We run counter-drone training, in which a pilot flies a small quadcopter by sight and the trainees try to stop it. We need an armoured quadcopter target, without camera or payload, that goes back into the air after most hits.

1. Volume: 2,000 a year, with spares of whatever usually breaks.
2. Cost: aim for a build cost under 200 dollars. The pieces lost in a usual hit should cost under 10 dollars.
3. Size: it must go into our case compartments, 320 x 320 x 70 mm, with propellers fitted.
4. Mass: no more than 700 g ready to fly, for range safety.
5. Flight: hover for at least 4 minutes, lift at least twice its own weight at full power, and reach 80 km/h.
6. Falls and hits: electronics and battery must still work after a 10 m fall onto turf, and after a hit by a 50 g net weight at 30 m/s.
7. Rough landings: each motor's mounting must take 100 N, upward or downward, without breaking.
8. Repair: a crew must replace any broken outer piece in the field within 10 minutes, with ordinary hand tools and no soldering.
9. Battery change: within 1 minute, without tools.
10. Existing kit: our chargers take four-cell 14.8 V lithium packs with XT60 connectors, and our transmitters work at 915 MHz. Both stay.
11. Weather: light rain and dust.

The designer's answer:

**What a fall and a hit ask**

A 10 m fall that turf stops in 20 mm, my assumption, means 10,000 / 20 = 500 times gravity. A 98 g battery then pushes with 0.098 x 500 x 9.81 = 480 N. The net weight brings 0.5 x 0.05 x 30² = 22 J to one spot. A rough landing puts 100 N on a motor. In flight a motor pulls only 5.6 N, so the ground sizes the structure.

**Armour the middle, give up the edges**

Guarding everything is the first idea. Hoops round four 127 mm propellers, 3 x 10 mm in glass-filled nylon, need 4 x 415 mm of rim. That is 68 g before any spokes, and the mass limit has no room for it. So only battery and boards go into a metal box. Arms and propellers stay outside as cheap losses.

A single frame plate with four arms would be simple, but one broken arm would scrap it and bring the boards out. Four separate arms, one on each face of a square box, confine the damage.

**Fitting the case**

The arms point into the corners of the compartment. With motors 112 mm from the middle, the craft needs 112 x 1.414 + 127 = 285 mm a side. A 152 mm propeller, kept the same 10 mm outside the box, would need 125 mm of reach and 329 mm a side, which is too much.

Height decides the battery. A cube-shaped four-cell pack is about 30 mm thick, against 15.5 mm for two flat two-cell blocks side by side. The cube would raise the craft from 63 to 77 mm. The flat pack, 60 x 60 mm and 850 mAh, holds 12.6 Wh.

**A box from stock tube**

The walls are 76.2 mm square 6063-T6 tube, 3.2 mm thick and 30.5 mm high. They weigh about 72 g; a 2 mm steel box of that size would weigh about 140 g. Each arm's root covers 61 mm of its wall, so the largest bare targets are the top and the bottom.

Those are plates of 450 HB wear steel, each 2 mm thick. A dent takes up at most energy over hardness: 22 J / 4.4 GPa = 5 mm³, against some 24 mm³ in a 95 HB aluminium. The price is mass: the two plates weigh about 170 g, and a 3 mm cover would take the craft past its limit. Keys on the tube's rim stand in the cover's notches and take sideways knocks.

**A door that opens by hand**

The bottom plate is the battery door. Screws would hold it well but need a tool, so two sprung M5 plungers pass 3 mm pins through two lugs on the door. They have a rest position, which leaves both hands free. If the arms stop the craft first, pack and door pull on the pins with (0.098 + 0.094) x 500 x 9.81 = 940 N, or 470 N a lug.

Soft foam above and below the pack is squeezed from 2 to 1.4 mm, and dense foam liners keep it off the walls. The pack's leads leave through a notch that is open below, so nothing is threaded. The XT60 outside the box is the only switch.

**Boards between bulkhead and cover**

A 1.5 mm aluminium bulkhead, riveted into the tube, separates pack and boards. Its four posts carry the cover and end 0.2 mm under the rim, so the screws pull the cover down onto the tube. The 67 mm speed controller has 1.4 mm a side in the tube. It lies between nylon spacers under silicone rings, so it bears no screw load.

The flight controller hangs from the cover on soft grommets, which keep motor vibration from its gyroscope. Its 7 mm screws end 2.1 mm above the speed controller's board; 8 mm ones would leave 1.1 mm, about the height of the driver chips. Metal blocks radio, so the 915 MHz antenna sits outside, under the rear arm.

**Arms that lift off**

The arm is deep at the root, 30.5 mm, and thins to 4.5 mm at the motor, as the bending does. The weakest section lies at the outer end of its pockets, 23 mm from the motor: 100 N x 23 mm / 50 mm³ = 46 MPa. Moist PA6-GF30 bears about 100 MPa.

Four M3 screws hold it from inside the battery bay, where hits cannot burr their heads. With 100 N down at the motor, the upper two pull with at most 7,390 N mm / (2 x 14.5 mm) = 255 N each. The root is open below, so the arm lifts off over latch, leads and antenna. The motor's plug comes up through a notch in the cover.

**Motors and propellers**

At about 20,000 rpm, a blade pitch of 90 mm gives 1,800 m/min, or 108 km/h before slip. The 2207 motors turn 1,500 rpm per volt. Their four M3 holes must lie 16 mm apart across opposite holes: on a 16 mm square they would break out of the 25 mm pad.

**Making 2,000 a year**

- Arms, 8,000 a year and spares: injection moulded. A 20,000 dollar mould adds 2.50 dollars an arm in the first year, and cutting each arm from plate would not get cheaper with number. Moulding asks for 1 degree of draft, thin walls cored from below, and a slide for the root face.
- Propellers, two of each hand: moulded in polycarbonate, bores reamed.
- Tube: sawn, milled, drilled and tapped in a jig, tumbled, anodised.
- Cover, door and lugs: laser cut, the cover's eight holes countersunk, tumbled and powder coated. The lugs are TIG welded into the door before coating.
- Bulkhead: laser cut and bent to suit the lot of tube.
- Foam and insulator: die cut.
- Boards: machine placed, then coated against rain and grit.

Motors, pack, receiver, antenna, latches, connectors, posts and fasteners are bought.

**Order of assembly**

1. Clinch the posts into the bulkhead, add insulator and pad, and rivet it into the tube.
2. Fit latches, liners, grommets and antenna.
3. Lay in the speed controller, then spacers and rings.
4. Hang the flight controller from the cover, connect it, set its motor stop over USB, and screw the cover down.
5. Set inserts and motors in the arms, screw the arms on through the open bay, and push in the motor plugs.
6. Lay in the pack and latch the door.
7. Check motor directions and motor stop without propellers, then fit them.

**Check against the brief**

1. Volume: met by the processes chosen, as 8,000 arms are about 32 a working day; the moulds also make the spares.
2. Cost: not costed. Stock tube, moulded arms and flat laser-cut plates serve it. A priced list must show the craft under 200 dollars, and an arm with its propeller under 10, before release.
3. Size: met, 285 x 285 x 63 mm in 320 x 320 x 70 mm.
4. Mass: not shown yet. The pieces add up to 682 g of 700 g, but the bought ones are estimates and the boards are drawn bare, so bought pieces, filled boards and the first craft have to be weighed. With a 3 mm cover of 119 g they would add up to 722 g. The 2 mm cover saves a third of that cover: 722 - 40 = 682 g.
5. Flight: to be tested. Hover at an estimated 137 W lasts 12.6 x 0.85 / 137 h = 4.7 minutes. Lift is estimated at 4 x 4.7 N = 18.8 N against 6.7 N of weight. The 108 km/h leaves a margin for slip and drag.
6. Falls and hits: not met as drawn. The bulkhead would yield if the craft landed upside down on its motors: the pack alone gives 480 N x 70 mm / 8 / 21 mm³ = 200 MPa, against about 190 MPa for 5052-H32. Its posts bear on the cover, but nothing else holds the cover. A thicker bulkhead, or a cover fastened to the tube, must be worked out before release. The cover bends (3 / 2)³ = 3.4 times as far as a 3 mm one under the same push. As a spring of about 2,700 N/mm it takes 22 J only at 4 mm, and the board screws have 2.1 mm. It needs more room below or more stiffness, and then a trial hit must show that the flight controller stays off the speed controller.
7. Rough landings: to be tested. The arm's neck sees 46 MPa, but the notch at its pockets' ends, the inserts' 255 N pull and the motor's own screws are unproven.
8. Repair: missed for the tube, which is riveted to the bulkhead, for the craft's battery plug, whose leads are soldered to the speed controller, and for the antenna, whose lead has no plug yet. Arms, propellers, cover, door, latches and motors with their plugs on need no soldering: an arm takes a 2 mm key and a propeller an 8 mm spanner. The time is to be tested. For the tube, the battery plug and, until its lead gets a plug at the receiver, the antenna, each crew carries, from the first delivery on, a spare box with boards, antenna, latches, cover and plug fitted, and moves arms, door and pack across. Steps 1 to 4 make this box too. Before it is packed, four test motors without propellers are plugged in, and motor directions and motor stop are checked as in step 7. Whether sixteen arm screws can be moved in 10 minutes has to be timed.
9. Battery change: no tool; the time is to be tested.
10. Existing kit: met for the chargers, with a four-cell pack and XT60. The receiver works at 915 MHz, but the buyer must still tell us the transmitters' protocol, which it has to share.
11. Weather: to be tested. The box is not sealed, and the boards rely on their coating.

Weak spots that stay open:

- Nothing cuts the battery off in flight, because an opened supply would drop the craft. A crew freeing it from a net must not meet live propellers, so the flight controller is set to stop all motors at a transmitter switch and when the radio signal is lost. The pilot throws that switch before anyone touches the craft, and the XT60 is pulled before it is freed.
- Full throttle held until the pack is empty heats the speed controller by an estimated 40 °C, to be measured.
- The USB socket is reached only with the cover off.
- The wear steel softens beside the lug welds and may crack there, so the first doors are pulled with 470 N a lug and checked before release.
- Motors with the 16 mm square pattern do not fit.

design.py (build123d, millimetres) builds the pieces and their assembly, and ends with product, the parts list, where each made piece names the folder of its shop programs. Its other words: bodies: what moves as one, the first standing still; joins: how the copies of a body hold; joints: a tree, each at 0 in the pose drawn; after: joints that move first; holds_by: the pair that keeps a setting, or hand, or load; lifted: off the floor for this move; cables: drawn only; order: each copy with the way it comes from, and how far; show: about six seconds of the product at work; set: formed after fitting; comes_out: pulls right out; in_place: wound, tied or threaded where it sits; yearly: how many are made in a year; spec: the ratings, loads, sizes and flows of such a product; aside: pushed off its place meanwhile.

FILE: design.py
"""Armoured five-inch quadcopter, flown as a training target."""
from math import cos, hypot, radians, sin

from build123d import *


# Armour box
BOX, BOX_R, TUBE_H = 76.2, 5, 30.5
TUBE_WALL = 3.2  # stock 3 x 1/8 inch square tube, its wall
COVER_T, BOTTOM_T = 2, 2
NOTCH_W, NOTCH_DEPTH, NOTCH_R, MOUTH_R = 16, 10, 2, 0.6
KEY_W, KEY_H = 15.5, 1  # keys on the tube's rim stand in the notches and take a knock on the cover
POST_PITCH = 38
FC_PITCH, FC_TURN = 20, 45  # the 20 x 20 mounting pattern of flight controllers
M3_CLEAR, M3_SINK = 3.4, 2.24 * 3  # seat of an ISO 10642 M3 head
M2_CLEAR, M2_SINK = 2.2, 2.24 * 2  # the M2 heads lie flush, so that their tips clear the driver chips
FACE, INSIDE = BOX / 2, BOX / 2 - TUBE_WALL
DECK = BOTTOM_T + TUBE_H
TOP = DECK + COVER_T

# The bottom plate is the battery door: two sprung pins hold it by its lugs
LATCH_Z, LATCH_THREAD, LATCH_PIN, LATCH_REACH, LATCH_STROKE = 7.5, 5, 3, 3, 3.5  # M5 index plunger
LATCH_AF, LATCH_HEX_L, LATCH_D, LATCH_L, KNOB_D, KNOB_L = 8, 3, 7, 12, 10, 8
LUG_W, LUG_H, LUG_R, LUG_HOLE, LUG_GAP = 12, 9, 2, 3.8, 0.8  # the hole allows for weld and coat, the gap for the tube's bore
TENON_W, TENON_PLAY = 8, 0.2
LUG_X = INSIDE - LUG_GAP - BOTTOM_T / 2

# Arm: x from the middle of the craft, z from its top face
REACH = 112
ROOT_HALF, ROOT_LAND = 30.5, 1
NECK_X, NECK_HALF = 90, 7
PAD_R, PAD_T = 12.5, 4.5
HEEL_X, ARCH_X = 42, 100  # the underside sweeps up between these
WINDOW_X, WINDOW_TIP, WINDOW_HALF, WINDOW_R = 44.5, 77, 15, 1.5
EDGE_R, DRAFT = 1, 1
WALL, SKIN, ROOT_T = 1.6, 2.5, 5  # cored from below
POCKET_HALF, POCKET_R = 23.5, 0.5
NECK_WALL, RIB_T = 2.8, 4.4
RECESS_W, SLOT_W, SLOT_TOP = 24, 12.5, -16.5  # open below, so that the arm lifts off latch, leads and antenna
INSERT_D, BOLT_Y, BOLT_Z = 4, 20, (-16, -25)  # M3 heat-set inserts; a key reaches both rows through the open door
MOTOR_PCD, RETAINER_D = 16, 7  # the 16 x 16 M3 face of 22 mm motors, measured across opposite holes

# Motor, z from its pad
BELL_R, BELL_Z, RIM_Z, SEAT_Z, SEAT_R = 14, 4.5, 13.5, 17, 5.5
SPOKES, SPOKE_W, VENT_R = 18, 0.9, 12.5
BASE_R, BASE_T = 11, 4
STATOR_R, TEETH, CORE_R, COLLAR_T = 11, 12, 4.5, 1.5
SHAFT_D, SHAFT_TOP = 5, 30.5  # M5 propeller shaft
SLEEVE_L, LEAD_D = 28, 1.8
NUT_H, NUT_AF, FLANGE_D = 5, 8, 10.5

# Propeller, z from the hub's seat
BLADES, HUB_D, HUB_H = 3, 12, 6.5
BORE = 5.03  # reamed, it centres the hub on the M5 shaft
TRAILING_T = 0.5  # the thinnest edge that fills
# radius, leading edge y and z, trailing edge y and z, thickness
BLADE = [(3, 4.2, 4.8, -4.2, 1.3, 2.2), (7, 5, 5.1, -5.3, 0, 2.2), (13, 5.7, 5.5, -6.3, -1.2, 2), (20, 5.9, 5.6, -6.7, -1.6, 1.8),
         (30, 5.1, 4.5, -6.4, -0.9, 1.5), (42, 3.6, 3.1, -6, -0.2, 1.3), (54, 2, 1.9, -5.8, 0.1, 1.1), (59, 1.1, 1.5, -5.8, 0.2, 1.1),
         (62, -0.5, 1.1, -5.8, 0.3, 1.1), (63.2, -3, 0.7, -5.8, 0.3, 1.1)]
AEROFOIL = [(0.03, 0.48), (0.12, 0.83), (0.3, 1), (0.55, 0.82), (0.8, 0.42), (1, 0)]  # share of chord, share of thickness
BLADE_ANGLES = (-24, -14, -16, 41)  # right, rear, left, front

# Motor plugs: MR30, three poles at 3.5 mm
PLUG_AT, PLUG_W, PLUG_T, POLE_PITCH = 31.2, 11, 5.4, 3.5
PLUG_H, HOOD_H = 3, 5.5
SOCKET_H = 7
PIN_D, CONTACT_D, CONTACT_L, CONTACT_GRIP = 1.5, 2, 4.5, 0.05

# Bulkhead: riveted into the tube, it parts the battery from the boards and carries the cover on four posts
BULKHEAD, BULKHEAD_R, BEND_R = (62, 56, 1.5), 3, 1.5
TAB_W, TAB_END, TAB_R = 18, 11.5, 1
RIVET_D, RIVET_HOLE, RIVET_HEAD, RIVET_HEAD_H, RIVET_PITCH, RIVET_Z = 3, 3.1, 5.5, 0.8, 9, 16
POST_D, POST_H = 4.2, 12  # M3 self-clinching standoffs
NIP = 0.2  # the posts end under the rim, so the bulkhead springs and pulls the cover onto the tube
INSULATOR, INSULATOR_HOLE = (66, 56, 0.5), 7.5
BULKHEAD_Z = DECK - NIP - POST_H

# Boards
ESC_W, ESC_R, ESC_T, ESC_HOLE = 67, 3, 1.6, 4.6
FC_W, FC_R, FC_T, FC_HOLE = 38, 3, 1, 3.2
DAMPER_D, DAMPER_FREE, DAMPER_FLANGE = 5, 1.25, 1  # the nuts squeeze the grommets' lips by a fifth
SPACER_D, SPACER_BORE, SEAT_H, SPACER_H = 7, 4.3, 2, 5  # under and over the speed controller
SHEATH_H = 2.5  # the cover squeezes these sleeves, so the board lies tight but bears no screw load
PIN_PLAY, PIN_L = 0.3, 2.6  # solder pins in their plated holes
INLET_X, INLET_Y, INLET_HOLE = 17.5, -30.5, 2.4  # where the battery leads are soldered in
RECEIVER, RECEIVER_AT, RECEIVER_PADS = (18, 11, 4), (-23, 28.4), (19, 30.5)
ESC_PORT, FC_PORT = (29, 24), (0, -11.2)  # harness connectors on their boards
ESC_Z = BULKHEAD_Z + BULKHEAD[2] + SEAT_H
ESC_TOP = ESC_Z + ESC_T
FC_Z = DECK - DAMPER_FLANGE

# Battery
BATTERY = (60, 60, 15.5)  # two stock 2S 850 mAh blocks of 60 x 30 x 15, side by side in one wrap
FOAM, DIE_R = (60, 57, 2), 3  # soft pads above and below it
LINER, LINER_HOLE = (20, 11, 4), 6.5  # firm pads on the walls, one round each lower arm screw
EXIT_W, EXIT_H, EXIT_R, EXIT_PLAY = 9, 7, 2, 0.4  # the pack's sleeved leads fill this notch in the tube
WIRE_D, WIRE_X, WIRE_Z, WIRE_BEND = 3.5, 5.2, 14.5, 5.4  # 14 AWG leads, where the board's two pass the wall, and their radius there
WIRE_GROMMET_HOLE, WIRE_GROMMET_BORE, WIRE_GROMMET_D = 8, 6, 10  # a lead curves through the wide bore, clear of the pack
XT_W, XT_T, XT_PITCH, XT_PIN, XT_DEPTH, XT_WALL, XT_KEY = 15.6, 8.1, 7.2, 3.5, 7.5, 1, 2.3  # XT60
XT_Y, XT_SOCKET_L, XT_PLUG_L = -65, 13, 21  # its halves meet under the front arm
BALANCE_PLUG = (14.8, 7.5, 4.1)  # five-pole XH plug, taped to the socket
BATTERY_Z = (BOTTOM_T + BULKHEAD_Z - BATTERY[2]) / 2

# Antenna
ANTENNA_Y, ANTENNA_Z, ANTENNA_SPAN, ROD_D, CAP_D, CAP_L = 56.5, 9, 148, 1.8, 3, 12
STEM_D, STEM_L = 4, 22.5
GROMMET_HOLE, GROMMET_BORE, GROMMET_D, GROMMET_LIP = 6, 3.5, 8, 1.2
TIE_W, TIE_T, TIE_HEAD = 2.5, 1, (4.5, 4.5, 3.2)  # a cable tie between grommet and arm takes a pull off the coaxial lead

ON_FLOOR = (Align.CENTER, Align.CENTER, Align.MIN)
HANGING = (Align.CENTER, Align.CENTER, Align.MAX)


def square(pitch):
    return [(x * pitch / 2, y * pitch / 2) for x, y in ((1, 1), (-1, 1), (-1, -1), (1, -1))]


def turned(x, y, degrees):
    a = radians(degrees)
    return x * cos(a) - y * sin(a), x * sin(a) + y * cos(a)


SIDES = (0, 90, 180, 270)
POSTS = square(POST_PITCH)
FC_SCREWS = [turned(x, y, FC_TURN) for x, y in square(FC_PITCH)]
MOTOR_SCREWS = [turned(MOTOR_PCD / 2, 0, a + 45) for a in SIDES]
BOLTS = [(y, z) for z in BOLT_Z for y in (-BOLT_Y, BOLT_Y)]
POLES = (-POLE_PITCH, 0, POLE_PITCH)
XT_POLES = (-XT_PITCH / 2, XT_PITCH / 2)
RIVETS = (-RIVET_PITCH / 2, RIVET_PITCH / 2)
GROMMETS = [(90, 0, ANTENNA_Z, GROMMET_HOLE), *((270, y, WIRE_Z, WIRE_GROMMET_HOLE) for y in (-WIRE_X, WIRE_X))]  # wall, place along it, height, hole


def make_tube():
    with BuildPart() as tube:
        with BuildSketch():
            RectangleRounded(BOX, BOX, BOX_R)
        extrude(amount=TUBE_H)
        with BuildSketch(Plane.XY.offset(TUBE_H)):
            Rectangle(BOX, KEY_W)
            Rectangle(KEY_W, BOX)
        extrude(amount=KEY_H)
        with BuildSketch():
            RectangleRounded(2 * INSIDE, 2 * INSIDE, BOX_R - TUBE_WALL)
        extrude(amount=TUBE_H + KEY_H, mode=Mode.SUBTRACT)
        with BuildSketch(Plane.YZ, Plane.XZ):
            with Locations([(y, TUBE_H + z) for y, z in BOLTS]):
                Circle(M3_CLEAR / 2)
        extrude(amount=FACE, both=True, mode=Mode.SUBTRACT)
        with BuildSketch(Plane.YZ):
            with Locations([(y, RIVET_Z - BOTTOM_T) for y in RIVETS]):
                Circle(RIVET_HOLE / 2)
            with Locations((0, LATCH_Z - BOTTOM_T)):
                Circle(LATCH_THREAD / 2)
        extrude(amount=FACE, both=True, mode=Mode.SUBTRACT)
        for angle, y, z, d in GROMMETS:
            with BuildSketch(Plane.YZ.rotated((0, 0, angle))):
                with Locations((y, z - BOTTOM_T)):
                    Circle(d / 2)
            extrude(amount=FACE, mode=Mode.SUBTRACT)
        with BuildSketch(Plane.XZ):
            RectangleRounded(EXIT_W, 2 * EXIT_H, EXIT_R)
        extrude(amount=FACE, mode=Mode.SUBTRACT)
    return tube.part


def cover_outline():
    with BuildSketch() as outline:
        RectangleRounded(BOX, BOX, BOX_R)
        with PolarLocations(FACE, 4):
            RectangleRounded(2 * NOTCH_DEPTH, NOTCH_W, NOTCH_R, mode=Mode.SUBTRACT)
        fillet([v for v in outline.vertices() if hypot(v.X, v.Y) > FACE and min(abs(v.X), abs(v.Y)) < NOTCH_W], MOUTH_R)
    return outline.sketch


def make_cover():
    with BuildPart() as cover:
        extrude(cover_outline(), COVER_T)
        with Locations(Plane.XY.offset(COVER_T)):
            with Locations(POSTS):
                CounterSinkHole(M3_CLEAR / 2, M3_SINK / 2, counter_sink_angle=90)
            with Locations(FC_SCREWS):
                CounterSinkHole(M2_CLEAR / 2, M2_SINK / 2, counter_sink_angle=90)
    return cover.part


def bottom_outline():
    with BuildSketch() as outline:
        RectangleRounded(BOX, BOX, BOX_R)
        with GridLocations(2 * LUG_X, 0, 2, 1):
            Rectangle(BOTTOM_T + TENON_PLAY, TENON_W + TENON_PLAY, mode=Mode.SUBTRACT)
    return outline.sketch


def make_bottom_plate():
    with BuildPart() as plate:
        extrude(bottom_outline(), BOTTOM_T)
    return plate.part


def lug_outline():
    """Its shoulders stand on the bottom plate, and its tenon fills the slot."""
    with BuildSketch() as outline:
        with Locations((0, BOTTOM_T + LUG_H / 2)):
            Rectangle(LUG_W, LUG_H)
        fillet(outline.vertices().group_by(Axis.Y)[-1], LUG_R)
        with Locations((0, BOTTOM_T / 2)):
            Rectangle(TENON_W, BOTTOM_T)
        with Locations((0, LATCH_Z)):
            Circle(LUG_HOLE / 2, mode=Mode.SUBTRACT)
    return outline.sketch


def make_door_lug():
    with BuildPart() as lug:
        extrude(lug_outline(), BOTTOM_T)
    return lug.part


def bulkhead_outline(span):
    """The plate, with its two tabs laid flat to this span."""
    with BuildSketch() as outline:
        RectangleRounded(*BULKHEAD[:2], BULKHEAD_R)
        Rectangle(span, TAB_W)
        with Locations(POSTS):
            Circle(POST_D / 2, mode=Mode.SUBTRACT)
    return outline.sketch


def make_bulkhead():
    thickness, end = BULKHEAD[2], TAB_END - BULKHEAD_Z
    root = INSIDE - thickness - BEND_R
    with BuildPart() as bulkhead:
        extrude(bulkhead_outline(2 * root), thickness)
        with BuildSketch(Plane.XZ):
            with BuildLine():
                outer = JernArc((root, thickness), (1, 0), BEND_R + thickness, -90)
                inner = JernArc((root, 0), (1, 0), BEND_R, -90)
                Polyline(outer @ 1, (INSIDE, end), (INSIDE - thickness, end), inner @ 1)
                Line(inner @ 0, outer @ 0)
            make_face()
            mirror(about=Plane.YZ)
        extrude(amount=TAB_W / 2, both=True)
        fillet(bulkhead.edges().filter_by(Axis.X).group_by(Axis.Z)[0], TAB_R)
        with BuildSketch(Plane.YZ):
            with Locations([(y, RIVET_Z - BULKHEAD_Z) for y in RIVETS]):
                Circle(RIVET_HOLE / 2)
        extrude(amount=INSIDE, both=True, mode=Mode.SUBTRACT)
    return bulkhead.part


def arm_outline():
    """Concave flanks from the root to the neck, and out again to the motor pad."""
    flare = ((REACH - NECK_X) ** 2 + NECK_HALF ** 2 - PAD_R ** 2) / (2 * (PAD_R - NECK_HALF))
    pad_edge = Vector(REACH, 0) + Vector(NECK_X - REACH, NECK_HALF + flare).normalized() * PAD_R
    neck, corner, back = (NECK_X, NECK_HALF), (FACE + ROOT_LAND, ROOT_HALF), FACE - 10
    with BuildSketch() as outline:
        with BuildLine():
            flank = [TangentArc(neck, corner, tangent=(-1, 0)), TangentArc(neck, pad_edge, tangent=(1, 0))]
            mirror(flank, Plane.XZ)
            ThreePointArc(pad_edge, (REACH + PAD_R, 0), (pad_edge.X, -pad_edge.Y))
            Polyline(corner, (back, ROOT_HALF), (back, -ROOT_HALF), (corner[0], -ROOT_HALF))
        make_face()
    return outline.sketch


def window_outline():
    with BuildSketch() as outline:
        Polygon((WINDOW_X, -WINDOW_HALF), (WINDOW_TIP, 0), (WINDOW_X, WINDOW_HALF), align=None)
        fillet(outline.vertices(), WINDOW_R)
    return outline.sketch


def drafted_down(face, angle):
    """A prism under a level face, deeper than the arm, which widens as it goes down."""
    with BuildPart() as prism:
        extrude(face, TUBE_H + 1, dir=(0, 0, -1))
        draft(prism.faces().filter_by(Plane.XY, reverse=True), Plane.XY.offset(face.center().Z), angle)
    return prism.part


def arm_body():
    """The outside of the arm with its window and motor holes."""
    blank = drafted_down(arm_outline() - window_outline(), DRAFT)
    with BuildPart() as body:
        add(blank)
        fillet(body.edges().group_by(Axis.Z)[-1], EDGE_R)
        split(bisect_by=Plane.YZ.offset(FACE))
        with Locations((REACH, 0)):
            Hole(RETAINER_D / 2)
            with Locations(MOTOR_SCREWS):
                Hole(M3_CLEAR / 2)
    return body.part


def below_arm(margin=25):
    """All that lies under the arm's arched lower edge."""
    x0, x1, floor = FACE - margin, REACH + PAD_R + margin, -TUBE_H - margin
    with BuildPart() as below:
        with BuildSketch(Plane.XZ):
            with BuildLine():
                TangentArc((ARCH_X, -PAD_T), (HEEL_X, -TUBE_H), tangent=(-1, 0))
                Polyline((HEEL_X, -TUBE_H), (x0, -TUBE_H), (x0, floor), (x1, floor), (x1, -PAD_T), (ARCH_X, -PAD_T))
            make_face()
        extrude(amount=ROOT_HALF + margin, both=True)
    return below.part


def arm_pockets():
    """Two deep pockets beside the window, which run out as grooves under the neck."""
    root, neck, shoulder = (FACE + ROOT_T, POCKET_HALF), (NECK_X, NECK_HALF - NECK_WALL), (WINDOW_X + WINDOW_R, WINDOW_HALF)
    with BuildSketch(Plane.XY.offset(-SKIN)) as plan:
        with BuildLine():
            TangentArc(neck, root, tangent=(-1, 0))
            Polyline(root, (root[0], shoulder[1]), shoulder, (shoulder[0], RIB_T / 2), (NECK_X, RIB_T / 2), neck)
        make_face()
        add(offset(window_outline(), WALL, mode=Mode.PRIVATE), mode=Mode.SUBTRACT)
        fillet(plan.vertices().group_by(Axis.X)[-1], 1.5 * POCKET_R)
    pocket = drafted_down(plan.sketch.face(), DRAFT)
    pocket = pocket.fillet(POCKET_R, pocket.edges().group_by(Axis.Z)[-1])
    return [pocket, mirror(pocket, Plane.XZ)]


def root_hollows():
    """Recess, slot and insert holes in the face that lies on the tube."""
    root = Plane.YZ.offset(FACE)
    with BuildPart() as hollows:
        with BuildSketch(root):
            with Locations((0, -TUBE_H)):
                RectangleRounded(RECESS_W, 2 * (TUBE_H - SKIN), WALL)
        extrude(amount=WINDOW_X - FACE - WALL, taper=DRAFT)
        with BuildSketch(root):
            with Locations((0, -TUBE_H)):
                RectangleRounded(SLOT_W, 2 * (TUBE_H + SLOT_TOP), WALL)
        extrude(amount=WINDOW_X - FACE + 1, taper=DRAFT)
        with BuildSketch(root):
            with Locations(BOLTS):
                Circle(INSERT_D / 2)
        extrude(amount=ROOT_T + 0.1)
    return hollows.part


def make_arm():
    body, hollows = arm_body(), [below_arm(), *arm_pockets(), root_hollows()]
    with BuildPart() as arm:
        add(body)
        for hollow in hollows:
            add(hollow, mode=Mode.SUBTRACT)
    return arm.part


def blade_section(radius, lead_y, lead_z, trail_y, trail_z, thickness):
    lead, trail = Vector(lead_y, lead_z), Vector(trail_y, trail_z)

    def skin(share):
        return [lead + (trail - lead) * u + Vector(0, share * thickness * t + (1 if share > 0 else -1) * u * TRAILING_T / 2) for u, t in AEROFOIL]

    back, face = skin(0.7), skin(-0.3)
    with BuildSketch(Plane.YZ.offset(radius)) as section:
        with BuildLine():
            Spline(*back[::-1], lead, *face)
            Line(face[-1], back[-1])
        make_face()
    return section.sketch


def make_propeller_ccw():
    blade = loft([blade_section(*row) for row in BLADE])
    with BuildPart() as propeller:
        with BuildSketch():
            Circle(HUB_D / 2)
        extrude(amount=HUB_H, taper=DRAFT)
        with PolarLocations(0, BLADES):
            add(blade)
        Hole(BORE / 2)
    return propeller.part


def make_propeller_cw():
    return mirror(make_propeller_ccw(), Plane.XZ)


def die_cut_piece(size, holes=(), d=0):
    with BuildPart() as piece:
        with BuildSketch():
            RectangleRounded(*size[:2], DIE_R)
            for at in holes:
                with Locations(at):
                    Circle(d / 2, mode=Mode.SUBTRACT)
        extrude(amount=size[2])
    return piece.part


def make_battery_pad():
    return die_cut_piece(FOAM)


def make_battery_liner():
    return die_cut_piece(LINER, [(0, 0)], LINER_HOLE)


def make_insulator():
    return die_cut_piece(INSULATOR, POSTS, INSULATOR_HOLE)


def make_speed_controller():
    with BuildPart() as board:
        with BuildSketch():
            RectangleRounded(ESC_W, ESC_W, ESC_R)
            with Locations(POSTS):
                Circle(ESC_HOLE / 2, mode=Mode.SUBTRACT)
            with Locations([turned(PLUG_AT, y, a) for a in SIDES for y in POLES]):
                Circle((PIN_D + PIN_PLAY) / 2, mode=Mode.SUBTRACT)
            with Locations((-INLET_X, INLET_Y), (INLET_X, INLET_Y)):
                Circle(INLET_HOLE / 2, mode=Mode.SUBTRACT)
        extrude(amount=ESC_T)
    return board.part


def make_flight_controller():
    with BuildPart() as board:
        with BuildSketch():
            RectangleRounded(FC_W, FC_W, FC_R)
            with Locations(square(FC_PITCH)):
                Circle(FC_HOLE / 2, mode=Mode.SUBTRACT)
        extrude(amount=FC_T)
    return board.part


# Bought units and standard parts
def make_motor_base():
    with BuildPart() as base:
        Cylinder(BASE_R, BASE_T, align=ON_FLOOR)
        Cylinder(CORE_R, RIM_Z, align=ON_FLOOR)
        Hole(SHAFT_D / 2 + 0.02)
        with Locations(MOTOR_SCREWS):
            Hole(3 / 2)
    return base.part


def make_motor_winding():
    middle, height = (BELL_Z + RIM_Z) / 2, RIM_Z - BELL_Z - 1
    with BuildPart() as winding:
        with BuildSketch(*(Plane.YZ.rotated((0, 0, 360 / TEETH * k)).offset(CORE_R + 1) for k in range(TEETH))):
            with Locations((0, middle)):
                SlotOverall(height, 2.6, rotation=90)
        extrude(amount=STATOR_R - CORE_R - 1.5)
        with Locations((0, 0, middle)):
            Cylinder(CORE_R + 1.5, height + 0.4)
        Hole(CORE_R)
    return winding.part


def make_motor_bell():
    with BuildPart() as bell:
        with BuildSketch(Plane.XZ):
            with BuildLine():
                Polyline((BELL_R - 0.8, BELL_Z), (STATOR_R + 0.3, BELL_Z), (STATOR_R + 0.3, RIM_Z - 0.5), (CORE_R, RIM_Z + COLLAR_T),
                         (SHAFT_D / 2, RIM_Z + COLLAR_T), (SHAFT_D / 2, SEAT_Z), (SEAT_R, SEAT_Z))
                crown = TangentArc((SEAT_R, SEAT_Z), (VENT_R, RIM_Z + 0.5), tangent=(1, -0.15))
                Spline(crown @ 1, (BELL_R, RIM_Z - 3), (BELL_R - 0.8, BELL_Z), tangents=(crown % 1, (0, -1), (-0.3, -1)))
            make_face()
        revolve(axis=Axis.Z)
        with BuildSketch(Plane.XY.offset(RIM_Z - 2)):
            Circle(VENT_R - 0.2)
            Circle(SEAT_R + 0.3, mode=Mode.SUBTRACT)
            with PolarLocations(BELL_R / 2, SPOKES):
                Rectangle(BELL_R, SPOKE_W, mode=Mode.SUBTRACT)
        extrude(amount=SEAT_Z, mode=Mode.SUBTRACT)
    return bell.part


def make_motor_shaft():
    with BuildPart() as shaft:
        with Locations((0, 0, 1)):
            Cylinder(SHAFT_D / 2, SHAFT_TOP - 1, align=ON_FLOOR)
        chamfer(shaft.edges().sort_by(Axis.Z)[-1], 0.4)
        with Locations((0, 0, RIM_Z)):
            Cylinder(CORE_R - 1, COLLAR_T, align=ON_FLOOR)
        with Locations((0, 0, SHAFT_TOP)):
            Hole(1.2, 4)
    return shaft.part

def make_lead_sleeve():
    with BuildPart() as sleeve:
        with BuildSketch(Plane.YZ.offset(-BASE_R + 1)):
            with Locations((0, LEAD_D / 2 + 0.6)):
                SlotCenterToCenter(2 * LEAD_D, LEAD_D + 1.2)
                SlotCenterToCenter(2 * LEAD_D, LEAD_D + 0.1, mode=Mode.SUBTRACT)
        extrude(amount=-SLEEVE_L - 1)
        Cylinder(BASE_R, BASE_T, align=ON_FLOOR, mode=Mode.SUBTRACT)
    return sleeve.part

def make_propeller_nut():
    with BuildPart() as nut:
        with BuildSketch():
            RegularPolygon(NUT_AF / 2, 6, major_radius=False)
        extrude(amount=NUT_H - 1.3)
        Cylinder(NUT_AF / 2 - 0.2, NUT_H, align=ON_FLOOR)
        fillet(nut.edges().sort_by(Axis.Z)[-1], 0.7)
        Cylinder(FLANGE_D / 2, 1, align=ON_FLOOR)
        Hole(SHAFT_D / 2)
    return nut.part


def connector(width, thickness, height, poles=(), pin=None, hole=None):
    """A body on z = 0; at each pole a pin under it and a hole in its top, as (diameter, length)."""
    with BuildPart() as body:
        with BuildSketch():
            RectangleRounded(thickness, width, 1.8)
        extrude(amount=height)
        for y in poles:
            with Locations((0, y)):
                Cylinder(pin[0] / 2, pin[1], align=HANGING)
            if hole:
                with Locations((0, y, height)):
                    Hole(hole[0] / 2, hole[1])
    return body.part


def make_plug_hood():
    body = connector(PLUG_W, PLUG_T, HOOD_H)
    with BuildPart() as hood:
        add(body)
        fillet(hood.edges().group_by(Axis.Z)[-1], 0.8)
    return hood.part


def xt_outline(inset=0):
    """The keyed section of an XT60."""
    with BuildSketch() as outline:
        Rectangle(XT_W - 2 * inset, XT_T - 2 * inset)
        chamfer(outline.vertices().group_by(Axis.X)[0], XT_KEY - 0.6 * inset)
    return outline.sketch


def make_battery_socket():
    """The pack's half: its live contacts are sunk in the nose."""
    grip, nose = xt_outline(), xt_outline(XT_WALL + 0.1)
    with BuildPart() as socket:
        extrude(grip, -XT_SOCKET_L)
        extrude(nose, XT_DEPTH - 0.2)
        with Locations([(x, 0, XT_DEPTH) for x in XT_POLES]):
            Hole((XT_PIN - CONTACT_GRIP) / 2, XT_DEPTH)
    return socket.part


def make_battery_plug():
    """The craft's half: two pins inside a shroud."""
    grip, mouth = xt_outline(), xt_outline(XT_WALL)
    with BuildPart() as plug:
        extrude(grip, XT_PLUG_L)
        extrude(mouth, XT_DEPTH, mode=Mode.SUBTRACT)
        with Locations([(x, 0, XT_DEPTH) for x in XT_POLES]):
            Cylinder(XT_PIN / 2, XT_DEPTH - 1, align=HANGING)
    return plug.part


def make_battery_sleeve():
    width, height = EXIT_W - EXIT_PLAY, EXIT_H - EXIT_PLAY
    with BuildPart() as sleeve:
        with BuildSketch(Plane.XZ):
            RectangleRounded(width, height, EXIT_R)
            RectangleRounded(width - 1, height - 1, EXIT_R - 0.5, mode=Mode.SUBTRACT)
        extrude(amount=WINDOW_X + 1 - BATTERY[1] / 2)
    return sleeve.part


def make_latch_body():
    with BuildPart() as body:
        with BuildSketch():
            RegularPolygon(LATCH_AF / 2, 6, major_radius=False)
        extrude(amount=LATCH_HEX_L)
        Cylinder(LATCH_D / 2, LATCH_L, align=ON_FLOOR)
        Cylinder(LATCH_THREAD / 2, TUBE_WALL, align=HANGING)
        Hole(LATCH_PIN / 2 + 0.02)
    return body.part


def make_latch_pin():
    with BuildPart() as pin:
        with Locations((0, 0, LATCH_L)):
            Cylinder(LATCH_PIN / 2, LATCH_L + TUBE_WALL + LATCH_REACH, align=HANGING)
            Cylinder(KNOB_D / 2, KNOB_L, align=ON_FLOOR)
        chamfer(pin.edges().sort_by(Axis.Z)[0], 0.3)
        fillet(pin.edges().sort_by(Axis.Z)[-1], 1.5)
    return pin.part


def block(length, width, height, radius):
    with BuildPart() as body:
        Box(length, width, height, align=ON_FLOOR)
        fillet(body.edges(), radius)
    return body.part


def make_antenna():
    """A T dipole: the rods lie along x, the stem points to -y."""
    with BuildPart() as antenna:
        Cylinder(ROD_D / 2, ANTENNA_SPAN - CAP_L, rotation=(0, 90, 0))
        with GridLocations(ANTENNA_SPAN - CAP_L, 0, 2, 1):
            Cylinder(CAP_D / 2, CAP_L, rotation=(0, 90, 0))
        fillet(antenna.edges().group_by(Axis.X)[0] + antenna.edges().group_by(Axis.X)[-1], 1)
        Cylinder(STEM_D / 2 + 0.5, 16, rotation=(0, 90, 0))
        Cylinder(STEM_D / 2, STEM_L, rotation=(90, 0, 0), align=ON_FLOOR)
    return antenna.part


def ring(outside, bore, height):
    with BuildPart() as part:
        Cylinder(outside / 2, height, align=HANGING)
        Hole(bore / 2)
    return part.part


def make_antenna_tie():
    band = ring(STEM_D + 2 * TIE_T, STEM_D, TIE_W)
    with BuildPart() as tie:
        add(band)
        with Locations((STEM_D / 2 + TIE_T / 2 + TIE_HEAD[0] / 2, 0)):
            Box(*TIE_HEAD, align=HANGING)
    return tie.part


def grommet(outside, groove, bore, panel, lip):
    """The panel lies between z = 0 and its thickness."""
    with BuildPart() as part:
        Cylinder(groove / 2, panel, align=ON_FLOOR)
        with Locations((0, 0, -lip / 2), (0, 0, panel + lip / 2)):
            Cylinder(outside / 2, lip)
        Hole(bore / 2)
    return part.part


def make_post():
    with BuildPart() as post:
        Cylinder(POST_D / 2, POST_H, align=ON_FLOOR)
        Hole(3 / 2)
    return post.part


def make_rivet():
    grip = TUBE_WALL + BULKHEAD[2]
    with BuildPart() as rivet:
        Cylinder(RIVET_D / 2, grip, align=HANGING)
        with Locations((0, 0, RIVET_HEAD_H / 2), (0, 0, -grip - RIVET_HEAD_H / 2)):
            Cylinder(RIVET_HEAD / 2, RIVET_HEAD_H)
    return rivet.part


def screw(d, length, head, key):
    """head: its outline from the shank to the rim of its top, as (radius, z)."""
    top = head[-1][1]
    with BuildPart() as part:
        with BuildSketch(Plane.XZ):
            Polygon((0, -length), (d / 2 - 0.3, -length), (d / 2, 0.3 - length), *head, (0, top), align=None)
        revolve(axis=Axis.Z)
        with BuildSketch(Plane.XY.offset(top)):
            RegularPolygon(key / 2, 6, major_radius=False)
        extrude(amount=-0.37 * d, mode=Mode.SUBTRACT)
    return part.part


def countersunk_screw(d, length, key):
    return screw(d, length, [(d / 2, -0.62 * d), (1.12 * d, 0)], key)


def make_board_nut():
    with BuildPart() as nut:
        with BuildSketch():
            RegularPolygon(2, 6, major_radius=False)
        extrude(amount=1.6)
        Hole(1)
    return nut.part


if __name__ == "__main__":
    arm, ccw, cw, lug, pad, liner = make_arm(), make_propeller_ccw(), make_propeller_cw(), make_door_lug(), make_battery_pad(), make_battery_liner()
    base, winding, bell, shaft, sleeve = make_motor_base(), make_motor_winding(), make_motor_bell(), make_motor_shaft(), make_lead_sleeve()
    nut, board_nut, hood = make_propeller_nut(), make_board_nut(), make_plug_hood()
    latch_body, latch_pin, rivet = make_latch_body(), make_latch_pin(), make_rivet()
    insert, post = ring(INSERT_D, 3, ROOT_T), make_post()
    seat, spacer, sheath = (ring(SPACER_D, SPACER_BORE, height) for height in (SEAT_H, SPACER_H, SHEATH_H))
    antenna_grommet = grommet(GROMMET_D, GROMMET_HOLE, GROMMET_BORE, TUBE_WALL, GROMMET_LIP)
    lead_grommet = grommet(WIRE_GROMMET_D, WIRE_GROMMET_HOLE, WIRE_GROMMET_BORE, TUBE_WALL, GROMMET_LIP)
    damper = grommet(DAMPER_D, FC_HOLE, 2, FC_T, DAMPER_FREE)
    arm_screw = screw(3, 8, [(1.5, 0), (2.85, 0), (2.85, 0.4), (2.3, 1.1), (1.3, 1.65)], 2)
    motor_screw = screw(3, 8, [(1.5, 0), (3.45, 0), (3.45, 0.6), (2.6, 0.7), (1.3, 1.65)], 2)
    cover_screw, board_screw = countersunk_screw(3, 8, 2), countersunk_screw(2, 7, 1.3)
    socket = connector(PLUG_W, PLUG_T, SOCKET_H, POLES, (PIN_D, PIN_L), (CONTACT_D, CONTACT_L + 0.5))
    plug = connector(PLUG_W, PLUG_T, PLUG_H, POLES, (CONTACT_D + CONTACT_GRIP, CONTACT_L))

    arms = [Rot(Z=a) * Pos(Z=DECK) for a in SIDES]
    motors = [place * Pos(REACH, 0) for place in arms]
    hubs = [Pos(*turned(REACH, 0, a), DECK + SEAT_Z) * Rot(Z=b) for a, b in zip(SIDES, BLADE_ANGLES)]
    bolts = [place * Pos(0, y, z) for place in arms for y, z in BOLTS]
    sockets = [Rot(Z=a) * Pos(PLUG_AT, 0, ESC_TOP) for a in SIDES]
    inward, outward, down = Rot(Y=-90), Rot(Y=90), Rot(X=180)
    latches = [Rot(Z=a) * Pos(FACE, 0, LATCH_Z) * outward for a in SIDES[::2]]
    grommets = [Rot(Z=a) * Pos(INSIDE, y, z) * outward for a, y, z, _ in GROMMETS]
    xt = Pos(0, XT_Y, XT_T / 2) * Rot(X=90)

    assembly = Compound(children=[
        Pos(Z=BOTTOM_T) * make_tube(),  # Armour tube-1
        Pos(Z=DECK) * make_cover(),  # Cover-1
        Pos() * make_bottom_plate(),  # Bottom plate-1
        *[Rot(Z=a) * Pos(LUG_X - BOTTOM_T / 2, 0) * Location(Plane.YZ) * lug for a in SIDES[::2]],  # Door lug
        *[place * latch_body for place in latches],  # Latch body
        *[place * latch_pin for place in latches],  # Latch pin
        Pos(Z=BULKHEAD_Z) * make_bulkhead(),  # Bulkhead-1
        *[Rot(Z=a) * Pos(FACE, y, RIVET_Z) * outward * rivet for a in SIDES[::2] for y in RIVETS],  # Rivet
        Pos(Z=BULKHEAD_Z + BULKHEAD[2]) * make_insulator(),  # Insulator-1
        *[place * arm for place in arms],  # Arm
        *[place * Pos(FACE, 0) * inward * insert for place in bolts],  # Insert
        *[place * Pos(INSIDE, 0) * inward * arm_screw for place in bolts],  # Arm screw
        *[place * base for place in motors],  # Motor base
        *[place * winding for place in motors],  # Motor winding
        *[place * bell for place in motors],  # Motor bell
        *[place * shaft for place in motors],  # Motor shaft
        *[place * sleeve for place in motors],  # Lead sleeve
        *[place * Pos(x, y, -PAD_T) * down * motor_screw for place in motors for x, y in MOTOR_SCREWS],  # Motor screw
        *[place * ccw for place in hubs[0::2]],  # Propeller CCW
        *[place * cw for place in hubs[1::2]],  # Propeller CW
        *[place * Pos(Z=HUB_H) * nut for place in hubs],  # Propeller nut
        Pos(Z=ESC_Z) * make_speed_controller(),  # Speed controller-1
        *[place * socket for place in sockets],  # Motor socket
        *[place * Pos(Z=SOCKET_H) * plug for place in sockets],  # Motor plug
        *[place * Pos(Z=SOCKET_H + PLUG_H) * hood for place in sockets],  # Plug hood
        *[Pos(x, y, TOP) * cover_screw for x, y in POSTS],  # Cover screw
        *[Pos(x, y, BULKHEAD_Z) * post for x, y in POSTS],  # Post
        *[Pos(x, y, ESC_Z) * seat for x, y in POSTS],  # Board seat
        *[Pos(x, y, ESC_TOP + SPACER_H) * spacer for x, y in POSTS],  # Spacer
        *[Pos(x, y, ESC_TOP + SPACER_H + SHEATH_H) * sheath for x, y in POSTS],  # Post sleeve
        Pos(Z=FC_Z) * Rot(Z=90 + FC_TURN) * Rot(Y=180) * make_flight_controller(),  # Flight controller-1
        *[Pos(x, y, FC_Z - FC_T) * damper for x, y in FC_SCREWS],  # Board grommet
        *[Pos(x, y, TOP) * board_screw for x, y in FC_SCREWS],  # Board screw
        *[Pos(x, y, FC_Z - FC_T - DAMPER_FLANGE) * down * board_nut for x, y in FC_SCREWS],  # Board nut
        Pos(*RECEIVER_AT, ESC_TOP) * block(*RECEIVER, 0.8),  # Receiver-1
        xt * make_battery_socket(),  # Battery socket-1
        xt * make_battery_plug(),  # Battery plug-1
        Pos(Z=BATTERY_Z) * block(*BATTERY, 2),  # Battery-1
        Pos(0, -BATTERY[1] / 2, BOTTOM_T + EXIT_H / 2) * make_battery_sleeve(),  # Battery sleeve-1
        Pos(0, XT_Y + XT_SOCKET_L / 2, XT_T) * block(*BALANCE_PLUG, 0.3),  # Balance plug-1
        *[Pos(Z=z) * pad for z in (BOTTOM_T, BULKHEAD_Z - FOAM[2])],  # Battery pad
        *[Rot(Z=a) * Pos(INSIDE, y, DECK + BOLT_Z[1]) * inward * Rot(Z=90) * liner for a in SIDES for y in (-BOLT_Y, BOLT_Y)],  # Battery liner
        grommets[0] * antenna_grommet,  # Antenna grommet-1
        *[place * lead_grommet for place in grommets[1:]],  # Lead grommet
        Pos(0, ANTENNA_Y, ANTENNA_Z) * make_antenna(),  # Antenna-1
        Pos(0, FACE + GROMMET_LIP, ANTENNA_Z) * Rot(X=90) * make_antenna_tie(),  # Antenna tie-1
    ])

UP, DOWN, FRONT, REAR = [0, 0, 1], [0, 0, -1], [0, -1, 0], [0, 1, 0]
TWO, FOUR = (1, 2), (1, 2, 3, 4)
ROTORS = ("right", "rear", "left", "front")
PROPELLERS = ("Propeller CCW-1", "Propeller CW-1", "Propeller CCW-2", "Propeller CW-2")
MOTOR = "brushless outrunner motor 2207, 1500 rpm/V, 14.8 V 150 W, serrated seat, sleeved leads"
PACK = "lithium polymer battery pack 4S 14.8 V 850 mAh 75C, flat (two 2S blocks side by side), with balance lead"
MOTOR_PLUG = "MR30 three-pole plug with hood, 15 A"
LATCH = "index plunger M5, sprung pin 3, stroke 3.5, with rest position and nylon locking patch"
GROMMET = {"bought": "rubber grommet 3.5 x 6 for a 3.2 wall", "material": "rubber EPDM", "finish": "black rubber"}
LATCHES = (("right latch", 1), ("left latch", -1))


def copies(name, numbers=FOUR):
    return [f"{name}-{n}" for n in numbers]


def on_arm(name, n):
    return copies(name, range(4 * n - 3, 4 * n + 1))


def put(names, way, travel=40):
    return {"put": names, "from": way, "travel": travel}


def cable(d, *points, angle=0, end="frame"):
    """points: (place, direction), turned about the middle of the craft; the last lies on the body `end`."""
    bodies = ["frame"] * (len(points) - 1) + [end]
    return {"d": d, "finish": "black rubber", "through": [[body, *([*turned(x, y, angle), z] for x, y, z in point)] for body, point in zip(bodies, points)]}


def motor_lead(angle, k):
    y, z, back, hood_top = k * LEAD_D, DECK + LEAD_D / 2 + 0.6, (-1, 0, 0), ESC_TOP + SOCKET_H + PLUG_H + HOOD_H
    return cable(LEAD_D, ((REACH - BASE_R, y, z), back), ((REACH - BASE_R - SLEEVE_L, y, z), back), ((WINDOW_X + 10, 1.2 * y, z + 0.5), (-1, 0, 0.15)),
                 ((FACE + 3, 1.6 * y, hood_top - 1.5), (-1, 0, 0.8)), ((PLUG_AT + 2.5, k * POLE_PITCH, hood_top + 2), back),
                 ((PLUG_AT, k * POLE_PITCH, hood_top), DOWN), angle=angle)


def pack_lead(side):
    """From the pack, through its sleeve, to the socket."""
    x, z = side * (WIRE_D / 2 + 0.1), BOTTOM_T + EXIT_H / 2 - 1
    return cable(WIRE_D, ((x, -BATTERY[1] / 2, z), FRONT), ((x, -WINDOW_X - 1, z), FRONT), ((side * XT_PITCH / 2, XT_Y + XT_SOCKET_L, XT_T / 2), FRONT))


def board_lead(side):
    """From the board, through a grommet, and round to the back of the plug: slack enough to pull it, too short to reach a propeller."""
    x, y, back = side * (WIRE_X - (WIRE_GROMMET_BORE - WIRE_D) / 2), -(BATTERY[1] + WIRE_D) / 2, XT_Y - XT_PLUG_L
    return cable(WIRE_D, ((side * INLET_X, INLET_Y, ESC_Z), DOWN), ((side * 15.5, y, WIRE_Z + 3), (-side, 0, -1.2)),
                 ((x + side * WIRE_BEND, y, WIRE_Z), (-side, 0, 0)), ((x, y - WIRE_BEND, WIRE_Z), FRONT),
                 ((x, -WINDOW_X + WALL, WIRE_Z - 0.5), FRONT), ((side * WIRE_D / 2, XT_Y, WIRE_Z), FRONT), ((side * WIRE_D / 2, back - 3, WIRE_Z + 0.5), FRONT),
                 ((side * XT_PITCH / 2, back, XT_T / 2), REAR), end="plug")


def arm_steps(n, angle):
    inside = [*turned(-1, 0, angle), 0]
    motor = [f"{part}-{n}" for part in ("Motor base", "Motor winding", "Motor bell", "Motor shaft", "Lead sleeve")]
    return [{"group": f"arm {n}", "steps": [{"put": [f"Arm-{n}"]}, put(on_arm("Insert", n), inside, 10), put(motor, UP), put(on_arm("Motor screw", n), DOWN, 15)]},
            put([f"@arm {n}"], UP), put(on_arm("Arm screw", n), inside, 12)]


product = {
    "name": "Armoured quadcopter training target",
    "yearly": 2000,
    "pieces": {
        "Armour tube": {"folder": "tube", "material": "aluminium 6063-T6", "finish": "aluminium",
                        "threads": [{"male": False, "d": LATCH_THREAD, "pitch": 0.8, "from": [side * FACE, 0, LATCH_Z - BOTTOM_T], "to": [side * INSIDE, 0, LATCH_Z - BOTTOM_T]}
                                    for _, side in LATCHES]},
        "Cover": {"folder": "cover", "material": "wear steel 450 HB", "finish": "black paint"},
        "Bottom plate": {"folder": "bottom_plate", "material": "wear steel 450 HB", "finish": "black paint"},
        "Door lug": {"folder": "door_lug", "material": "structural steel S355", "finish": "black paint"},
        "Bulkhead": {"folder": "bulkhead", "material": "aluminium 5052-H32", "finish": "aluminium"},
        "Arm": {"folder": "arm", "material": "PA6-GF30", "finish": "black plastic"},
        "Propeller CCW": {"folder": "propeller_ccw", "material": "PC", "finish": "#dde2e3 plastic"},
        "Propeller CW": {"folder": "propeller_cw", "material": "PC", "finish": "#dde2e3 plastic"},
        "Battery pad": {"folder": "battery_pad", "material": "foam", "finish": "black foam"},  # open-cell: 25 N shuts the door
        "Battery liner": {"folder": "battery_liner", "material": "foam", "finish": "black foam"},  # dense EVA
        "Insulator": {"folder": "insulator", "material": "card", "finish": "card"},  # fish paper
        "Speed controller": {"folder": "speed_controller", "material": "FR4", "finish": "black plastic"},
        "Flight controller": {"folder": "flight_controller", "material": "FR4", "finish": "black plastic"},
        "Motor base": {"bought": MOTOR, "material": "aluminium", "finish": "black paint", "grams": 6,
                       "threads": [{"male": False, "d": 3, "pitch": 0.5, "from": [x, y, 0], "to": [x, y, BASE_T]} for x, y in MOTOR_SCREWS]},
        "Motor winding": {"bought": MOTOR, "material": "copper", "finish": "#6b3a22 paint", "grams": 12},  # enamelled wire on a steel stack
        "Motor bell": {"bought": MOTOR, "material": "aluminium", "finish": "#2e2c29 paint", "grams": 11},  # anodised cap, steel ring and magnets
        "Motor shaft": {"bought": MOTOR, "material": "steel", "finish": "steel", "grams": 3,
                        "threads": [{"male": True, "d": SHAFT_D, "pitch": 0.8, "from": [0, 0, SHAFT_TOP], "to": [0, 0, SEAT_Z + 4]}]},
        "Lead sleeve": {"bought": MOTOR, "material": "LDPE", "finish": "black plastic", "grams": 0.3},  # polyolefin shrink tube
        "Propeller nut": {"bought": "low flanged nylon-insert locknut M5", "material": "steel", "finish": "blackened steel", "grams": 1.4,
                          "threads": [{"male": False, "d": SHAFT_D, "pitch": 0.8, "from": [0, 0, 0], "to": [0, 0, NUT_H]}]},  # its top turns are the nylon ring
        "Motor socket": {"bought": "MR30 three-pole board socket, 15 A", "material": "PA6", "finish": "#d9821e plastic", "grams": 1.2},
        "Motor plug": {"bought": MOTOR_PLUG, "material": "PA6", "finish": "#d9821e plastic", "grams": 1},
        "Plug hood": {"bought": MOTOR_PLUG, "material": "PA6", "finish": "black plastic", "grams": 0.3},
        "Battery socket": {"bought": "XT60 two-pole socket with sheath, 30 A, 60 A peak", "material": "PA6", "finish": "black plastic", "grams": 3.3},
        "Battery plug": {"bought": "XT60 two-pole plug with sheath, 30 A, 60 A peak", "material": "PA6", "finish": "black plastic", "grams": 3.5},
        "Battery": {"bought": PACK, "finish": "dark grey plastic", "grams": 98},
        "Battery sleeve": {"bought": PACK, "material": "LDPE", "finish": "black plastic", "grams": 0.2},  # polyolefin shrink tube
        "Balance plug": {"bought": "XH five-pole balance plug", "material": "PA6", "finish": "white plastic", "grams": 0.5},
        "Latch body": {"bought": LATCH, "material": "steel", "finish": "blackened steel", "grams": 3,
                       "threads": [{"male": True, "d": LATCH_THREAD, "pitch": 0.8, "from": [0, 0, -TUBE_WALL], "to": [0, 0, 0]}]},
        "Latch pin": {"bought": LATCH, "material": "steel", "finish": "black plastic", "grams": 1.7},  # hardened pin with a plastic knob
        "Receiver": {"bought": "915 MHz radio receiver 5 V 0.5 W, in shrink sleeve, on foam tape", "finish": "black plastic", "grams": 1.5},
        "Antenna": {"bought": "915 MHz T dipole antenna with coaxial lead", "finish": "black plastic", "grams": 3.5},
        "Antenna grommet": GROMMET,
        "Lead grommet": {**GROMMET, "bought": "rubber grommet 6 x 8 for a 3.2 wall"},
        "Antenna tie": {"bought": "cable tie 2.5 mm", "material": "PA6", "finish": "black plastic"},
        "Board grommet": {"bought": "silicone damping grommet M2", "material": "silicone", "finish": "orange rubber"},
        "Post": {"bought": "STANDOFF M3x12"},
        "Board seat": {"bought": "round nylon spacer 4.3 x 7 x 2", "material": "PA6", "finish": "white plastic"},
        "Spacer": {"bought": "round nylon spacer 4.3 x 7 x 5", "material": "PA6", "finish": "white plastic"},
        "Post sleeve": {"bought": "silicone damping ring 4.3 x 7 x 2.5", "material": "silicone", "finish": "black rubber"},
        "Rivet": {"bought": "flat-head semi-tubular rivet DIN 7338 B 3x7", "material": "aluminium", "finish": "aluminium", "set": True},
        "Insert": {"bought": "INSERT M3x5"},
        "Arm screw": {"bought": "ISO7380 M3x8 with nylon locking patch", "finish": "blackened steel"},
        "Motor screw": {"bought": "flanged button head screw M3x8 with nylon locking patch", "material": "steel", "finish": "blackened steel",
                        "threads": [{"male": True, "d": 3, "pitch": 0.5, "from": [0, 0, -8], "to": [0, 0, 0]}]},
        "Cover screw": {"bought": "ISO10642 M3x8 with nylon locking patch", "finish": "blackened steel"},  # 0.6 N m
        "Board screw": {"bought": "countersunk socket screw M2x7 with nylon locking patch", "material": "steel", "finish": "blackened steel",
                        "threads": [{"male": True, "d": 2, "pitch": 0.4, "from": [0, 0, -7], "to": [0, 0, -1.24]}]},
        "Board nut": {"bought": "ISO4032 M2"},
    },
    "bodies": {"frame": [], "plug": ["Battery plug-1"], "door": ["Bottom plate-1", *copies("Door lug", TWO), "Battery pad-1"],
               **{latch: [f"Latch pin-{n}"] for n, (latch, _) in zip(TWO, LATCHES)},
               **{rotor: [f"Motor bell-{n}", f"Motor shaft-{n}", f"Propeller nut-{n}", propeller] for n, rotor, propeller in zip(FOUR, ROTORS, PROPELLERS)}},

    "joins": [*([f"Insert-{k + 1}", f"Arm-{k // 4 + 1}", "press"] for k in range(16)),  # knurled, and melted in with a hot tip
              *([socket, "Speed controller-1", "solder"] for socket in copies("Motor socket")),
              *([f"Motor plug-{n}", f"Motor socket-{n}", "press"] for n in FOUR),  # held by sprung contacts, and pulled by hand
              *([post, "Bulkhead-1", "press"] for post in copies("Post")),  # clinched; the cover screws draw their heads into the sheet
              *([lug, "Bottom plate-1", "weld"] for lug in copies("Door lug", TWO)),  # TIG with austenitic filler, round the tenon from below, dressed flush
              ["Receiver-1", "Speed controller-1", "glue"],  # double-sided foam tape
              ["Battery pad-1", "Bottom plate-1", "glue"], ["Battery pad-2", "Bulkhead-1", "glue"], ["Insulator-1", "Bulkhead-1", "glue"],  # self-adhesive backs
              *([liner, "Armour tube-1", "glue"] for liner in copies("Battery liner", range(1, 9))),  # self-adhesive backs
              ["Antenna-1", "Antenna grommet-1", "press"],
              ["Antenna tie-1", "Antenna-1", "tie"],  # pulled tight through its ratchet
              ["Balance plug-1", "Battery socket-1", "glue"]],  # a strip of tape
    "joints": [*({"name": f"{rotor} rotor", "type": "hinge", "on": "frame", "moves": rotor, "at": [*turned(REACH, 0, a), DECK + RIM_Z], "axis": UP} for rotor, a in zip(ROTORS, SIDES)),
               *({"name": latch, "type": "slide", "on": "frame", "moves": latch, "at": [side * FACE, 0, LATCH_Z], "axis": [side, 0, 0], "range": [0, LATCH_STROKE]}
                 for latch, side in LATCHES),
               {"name": "open", "type": "slide", "on": "frame", "moves": "door", "at": [0, 0, BOTTOM_T], "axis": DOWN, "range": [0, LUG_H + 1],
                "after": {latch: LATCH_STROKE for latch, _ in LATCHES}, "comes_out": True, "lifted": True, "holds_by": ["Door lug-1", "Latch pin-1"]},
               {"name": "unplug", "type": "slide", "on": "frame", "moves": "plug", "at": [0, XT_Y, XT_T / 2], "axis": FRONT, "range": [0, XT_DEPTH + 1],
                "comes_out": True, "holds_by": ["Battery plug-1", "Battery socket-1"]}],  # the only switch; its sprung contacts are drawn as tight pins
    "cables": [*(motor_lead(a, k) for a in SIDES for k in (-1, 0, 1)), *(lead(side) for lead in (pack_lead, board_lead) for side in (-1, 1)),
               # balance lead of five wires, harness of ten and the receiver's four, each drawn as one
               cable(2.5, ((0, -BATTERY[1] / 2, EXIT_H), FRONT), ((0, -WINDOW_X - 1, EXIT_H), FRONT),
                     ((0, XT_Y + (XT_SOCKET_L + BALANCE_PLUG[1]) / 2, XT_T + BALANCE_PLUG[2] / 2), FRONT)),
               cable(2.5, ((10.3, 10.3, FC_Z - 2.5), (1, 1, 0)), ((13, 21, FC_Z - 2.8), REAR), ((-5, 26, FC_Z - 3), (-1, 0, 0)), ((-5, 26.5, FC_Z - 0.5), (1, 0, 0)),
                     ((ESC_PORT[0] - 3, ESC_PORT[1], ESC_TOP + 1.5), (1, 0, 0))),  # its loop lets the cover be turned over, to reach the USB socket
               cable(2, ((RECEIVER_AT[0] + RECEIVER[0] / 2, RECEIVER_AT[1], ESC_TOP + 2), (1, 0, 0)), ((0, 27.3, ESC_TOP + 2.2), (1, 0, 0)), ((*RECEIVER_PADS, ESC_TOP), DOWN)),
               cable(1.2, ((0, ANTENNA_Y - STEM_L, ANTENNA_Z), FRONT), ((-8, 32, BULKHEAD_Z), (-1, 0, 0.5)), ((-33.6, 33.6, ESC_Z), UP),
                     ((RECEIVER_AT[0] - RECEIVER[0] / 2, RECEIVER_AT[1] + 3, ESC_TOP + 3), (1, -1, 0)))],  # coaxial lead
    "order": [{"put": ["Armour tube-1"]},
              {"group": "bulkhead", "steps": [{"put": ["Bulkhead-1"]}, put(copies("Post"), DOWN, 15), put(["Insulator-1"], UP), put(["Battery pad-2"], DOWN)]},
              put(["@bulkhead"], UP), put(copies("Rivet", (1, 2)), [-1, 0, 0], 10), put(copies("Rivet", (3, 4)), [1, 0, 0], 10),
              *(put([f"Latch body-{n}", f"Latch pin-{n}"], [side, 0, 0], 10) for n, (_, side) in zip(TWO, LATCHES)),
              *(put(copies("Battery liner", (2 * n - 1, 2 * n)), [*turned(-1, 0, a), 0], 10) for n, a in zip(FOUR, SIDES)),
              put(["Antenna grommet-1"], REAR, 10), put(copies("Lead grommet", TWO), FRONT, 10),
              put(["Antenna-1"], REAR), {"put": ["Antenna tie-1"], "in_place": "tied"},
              {"group": "speed controller", "steps": [{"put": ["Speed controller-1"]}, put([*copies("Motor socket"), "Receiver-1"], UP)]},
              put(copies("Board seat"), UP), put(["@speed controller"], UP), put(copies("Spacer"), UP), put(copies("Post sleeve"), UP),
              {"group": "flight controller", "steps": [{"put": ["Flight controller-1"]}, put(copies("Board grommet"), UP, 10)]},
              {"group": "cover", "steps": [{"put": ["Cover-1"]}, put(copies("Board screw"), UP), put(["@flight controller"], DOWN), put(copies("Board nut"), DOWN)]},
              put(["@cover"], UP), put(copies("Cover screw"), UP, 15),
              *(step for n, a in zip(FOUR, SIDES) for step in arm_steps(n, a)),
              *(put([f"Motor plug-{n}", f"Plug hood-{n}"], UP, 15) for n in FOUR),
              put(["Battery-1", "Battery sleeve-1"], DOWN),
              {"group": "door", "steps": [{"put": ["Bottom plate-1"]}, put(copies("Door lug", TWO), UP), put(["Battery pad-1"], UP)]},
              {**put(["@door"], DOWN), "aside": {f"Latch pin-{n}": [side * LATCH_STROKE, 0, 0] for n, (_, side) in zip(TWO, LATCHES)}},
              put(list(PROPELLERS), UP), put(copies("Propeller nut"), UP),
              {"group": "socket", "steps": [{"put": ["Battery socket-1"]}, put(["Balance plug-1"], UP)]},
              put(["@socket"], DOWN), put(["Battery plug-1"], FRONT, 15)],  # each comes on its leads, and they are joined last
    "show": [{"move": {f"{rotor} rotor": turn * sense for rotor, sense in zip(ROTORS, (1, -1, 1, -1))}, "seconds": seconds, "steady": True}
             for turn, seconds in ((360, 2), (2520, 4))],
    # Hover takes 137 W, so 85% of the battery's 12.6 Wh lasts 4.7 minutes.
    # At full throttle a motor takes 9 to 10 A, turns about 20,000 rpm and lifts 4.7 to 5.6 N.
    "spec": {"size": [None, None, 63], "grams": 682, "volts": 14.8, "watts": 137, "run_hours": 0.067,
             "loads": [{"on": motor, "newtons": 5.6, "way": UP} for motor in copies("Motor base")]},
}
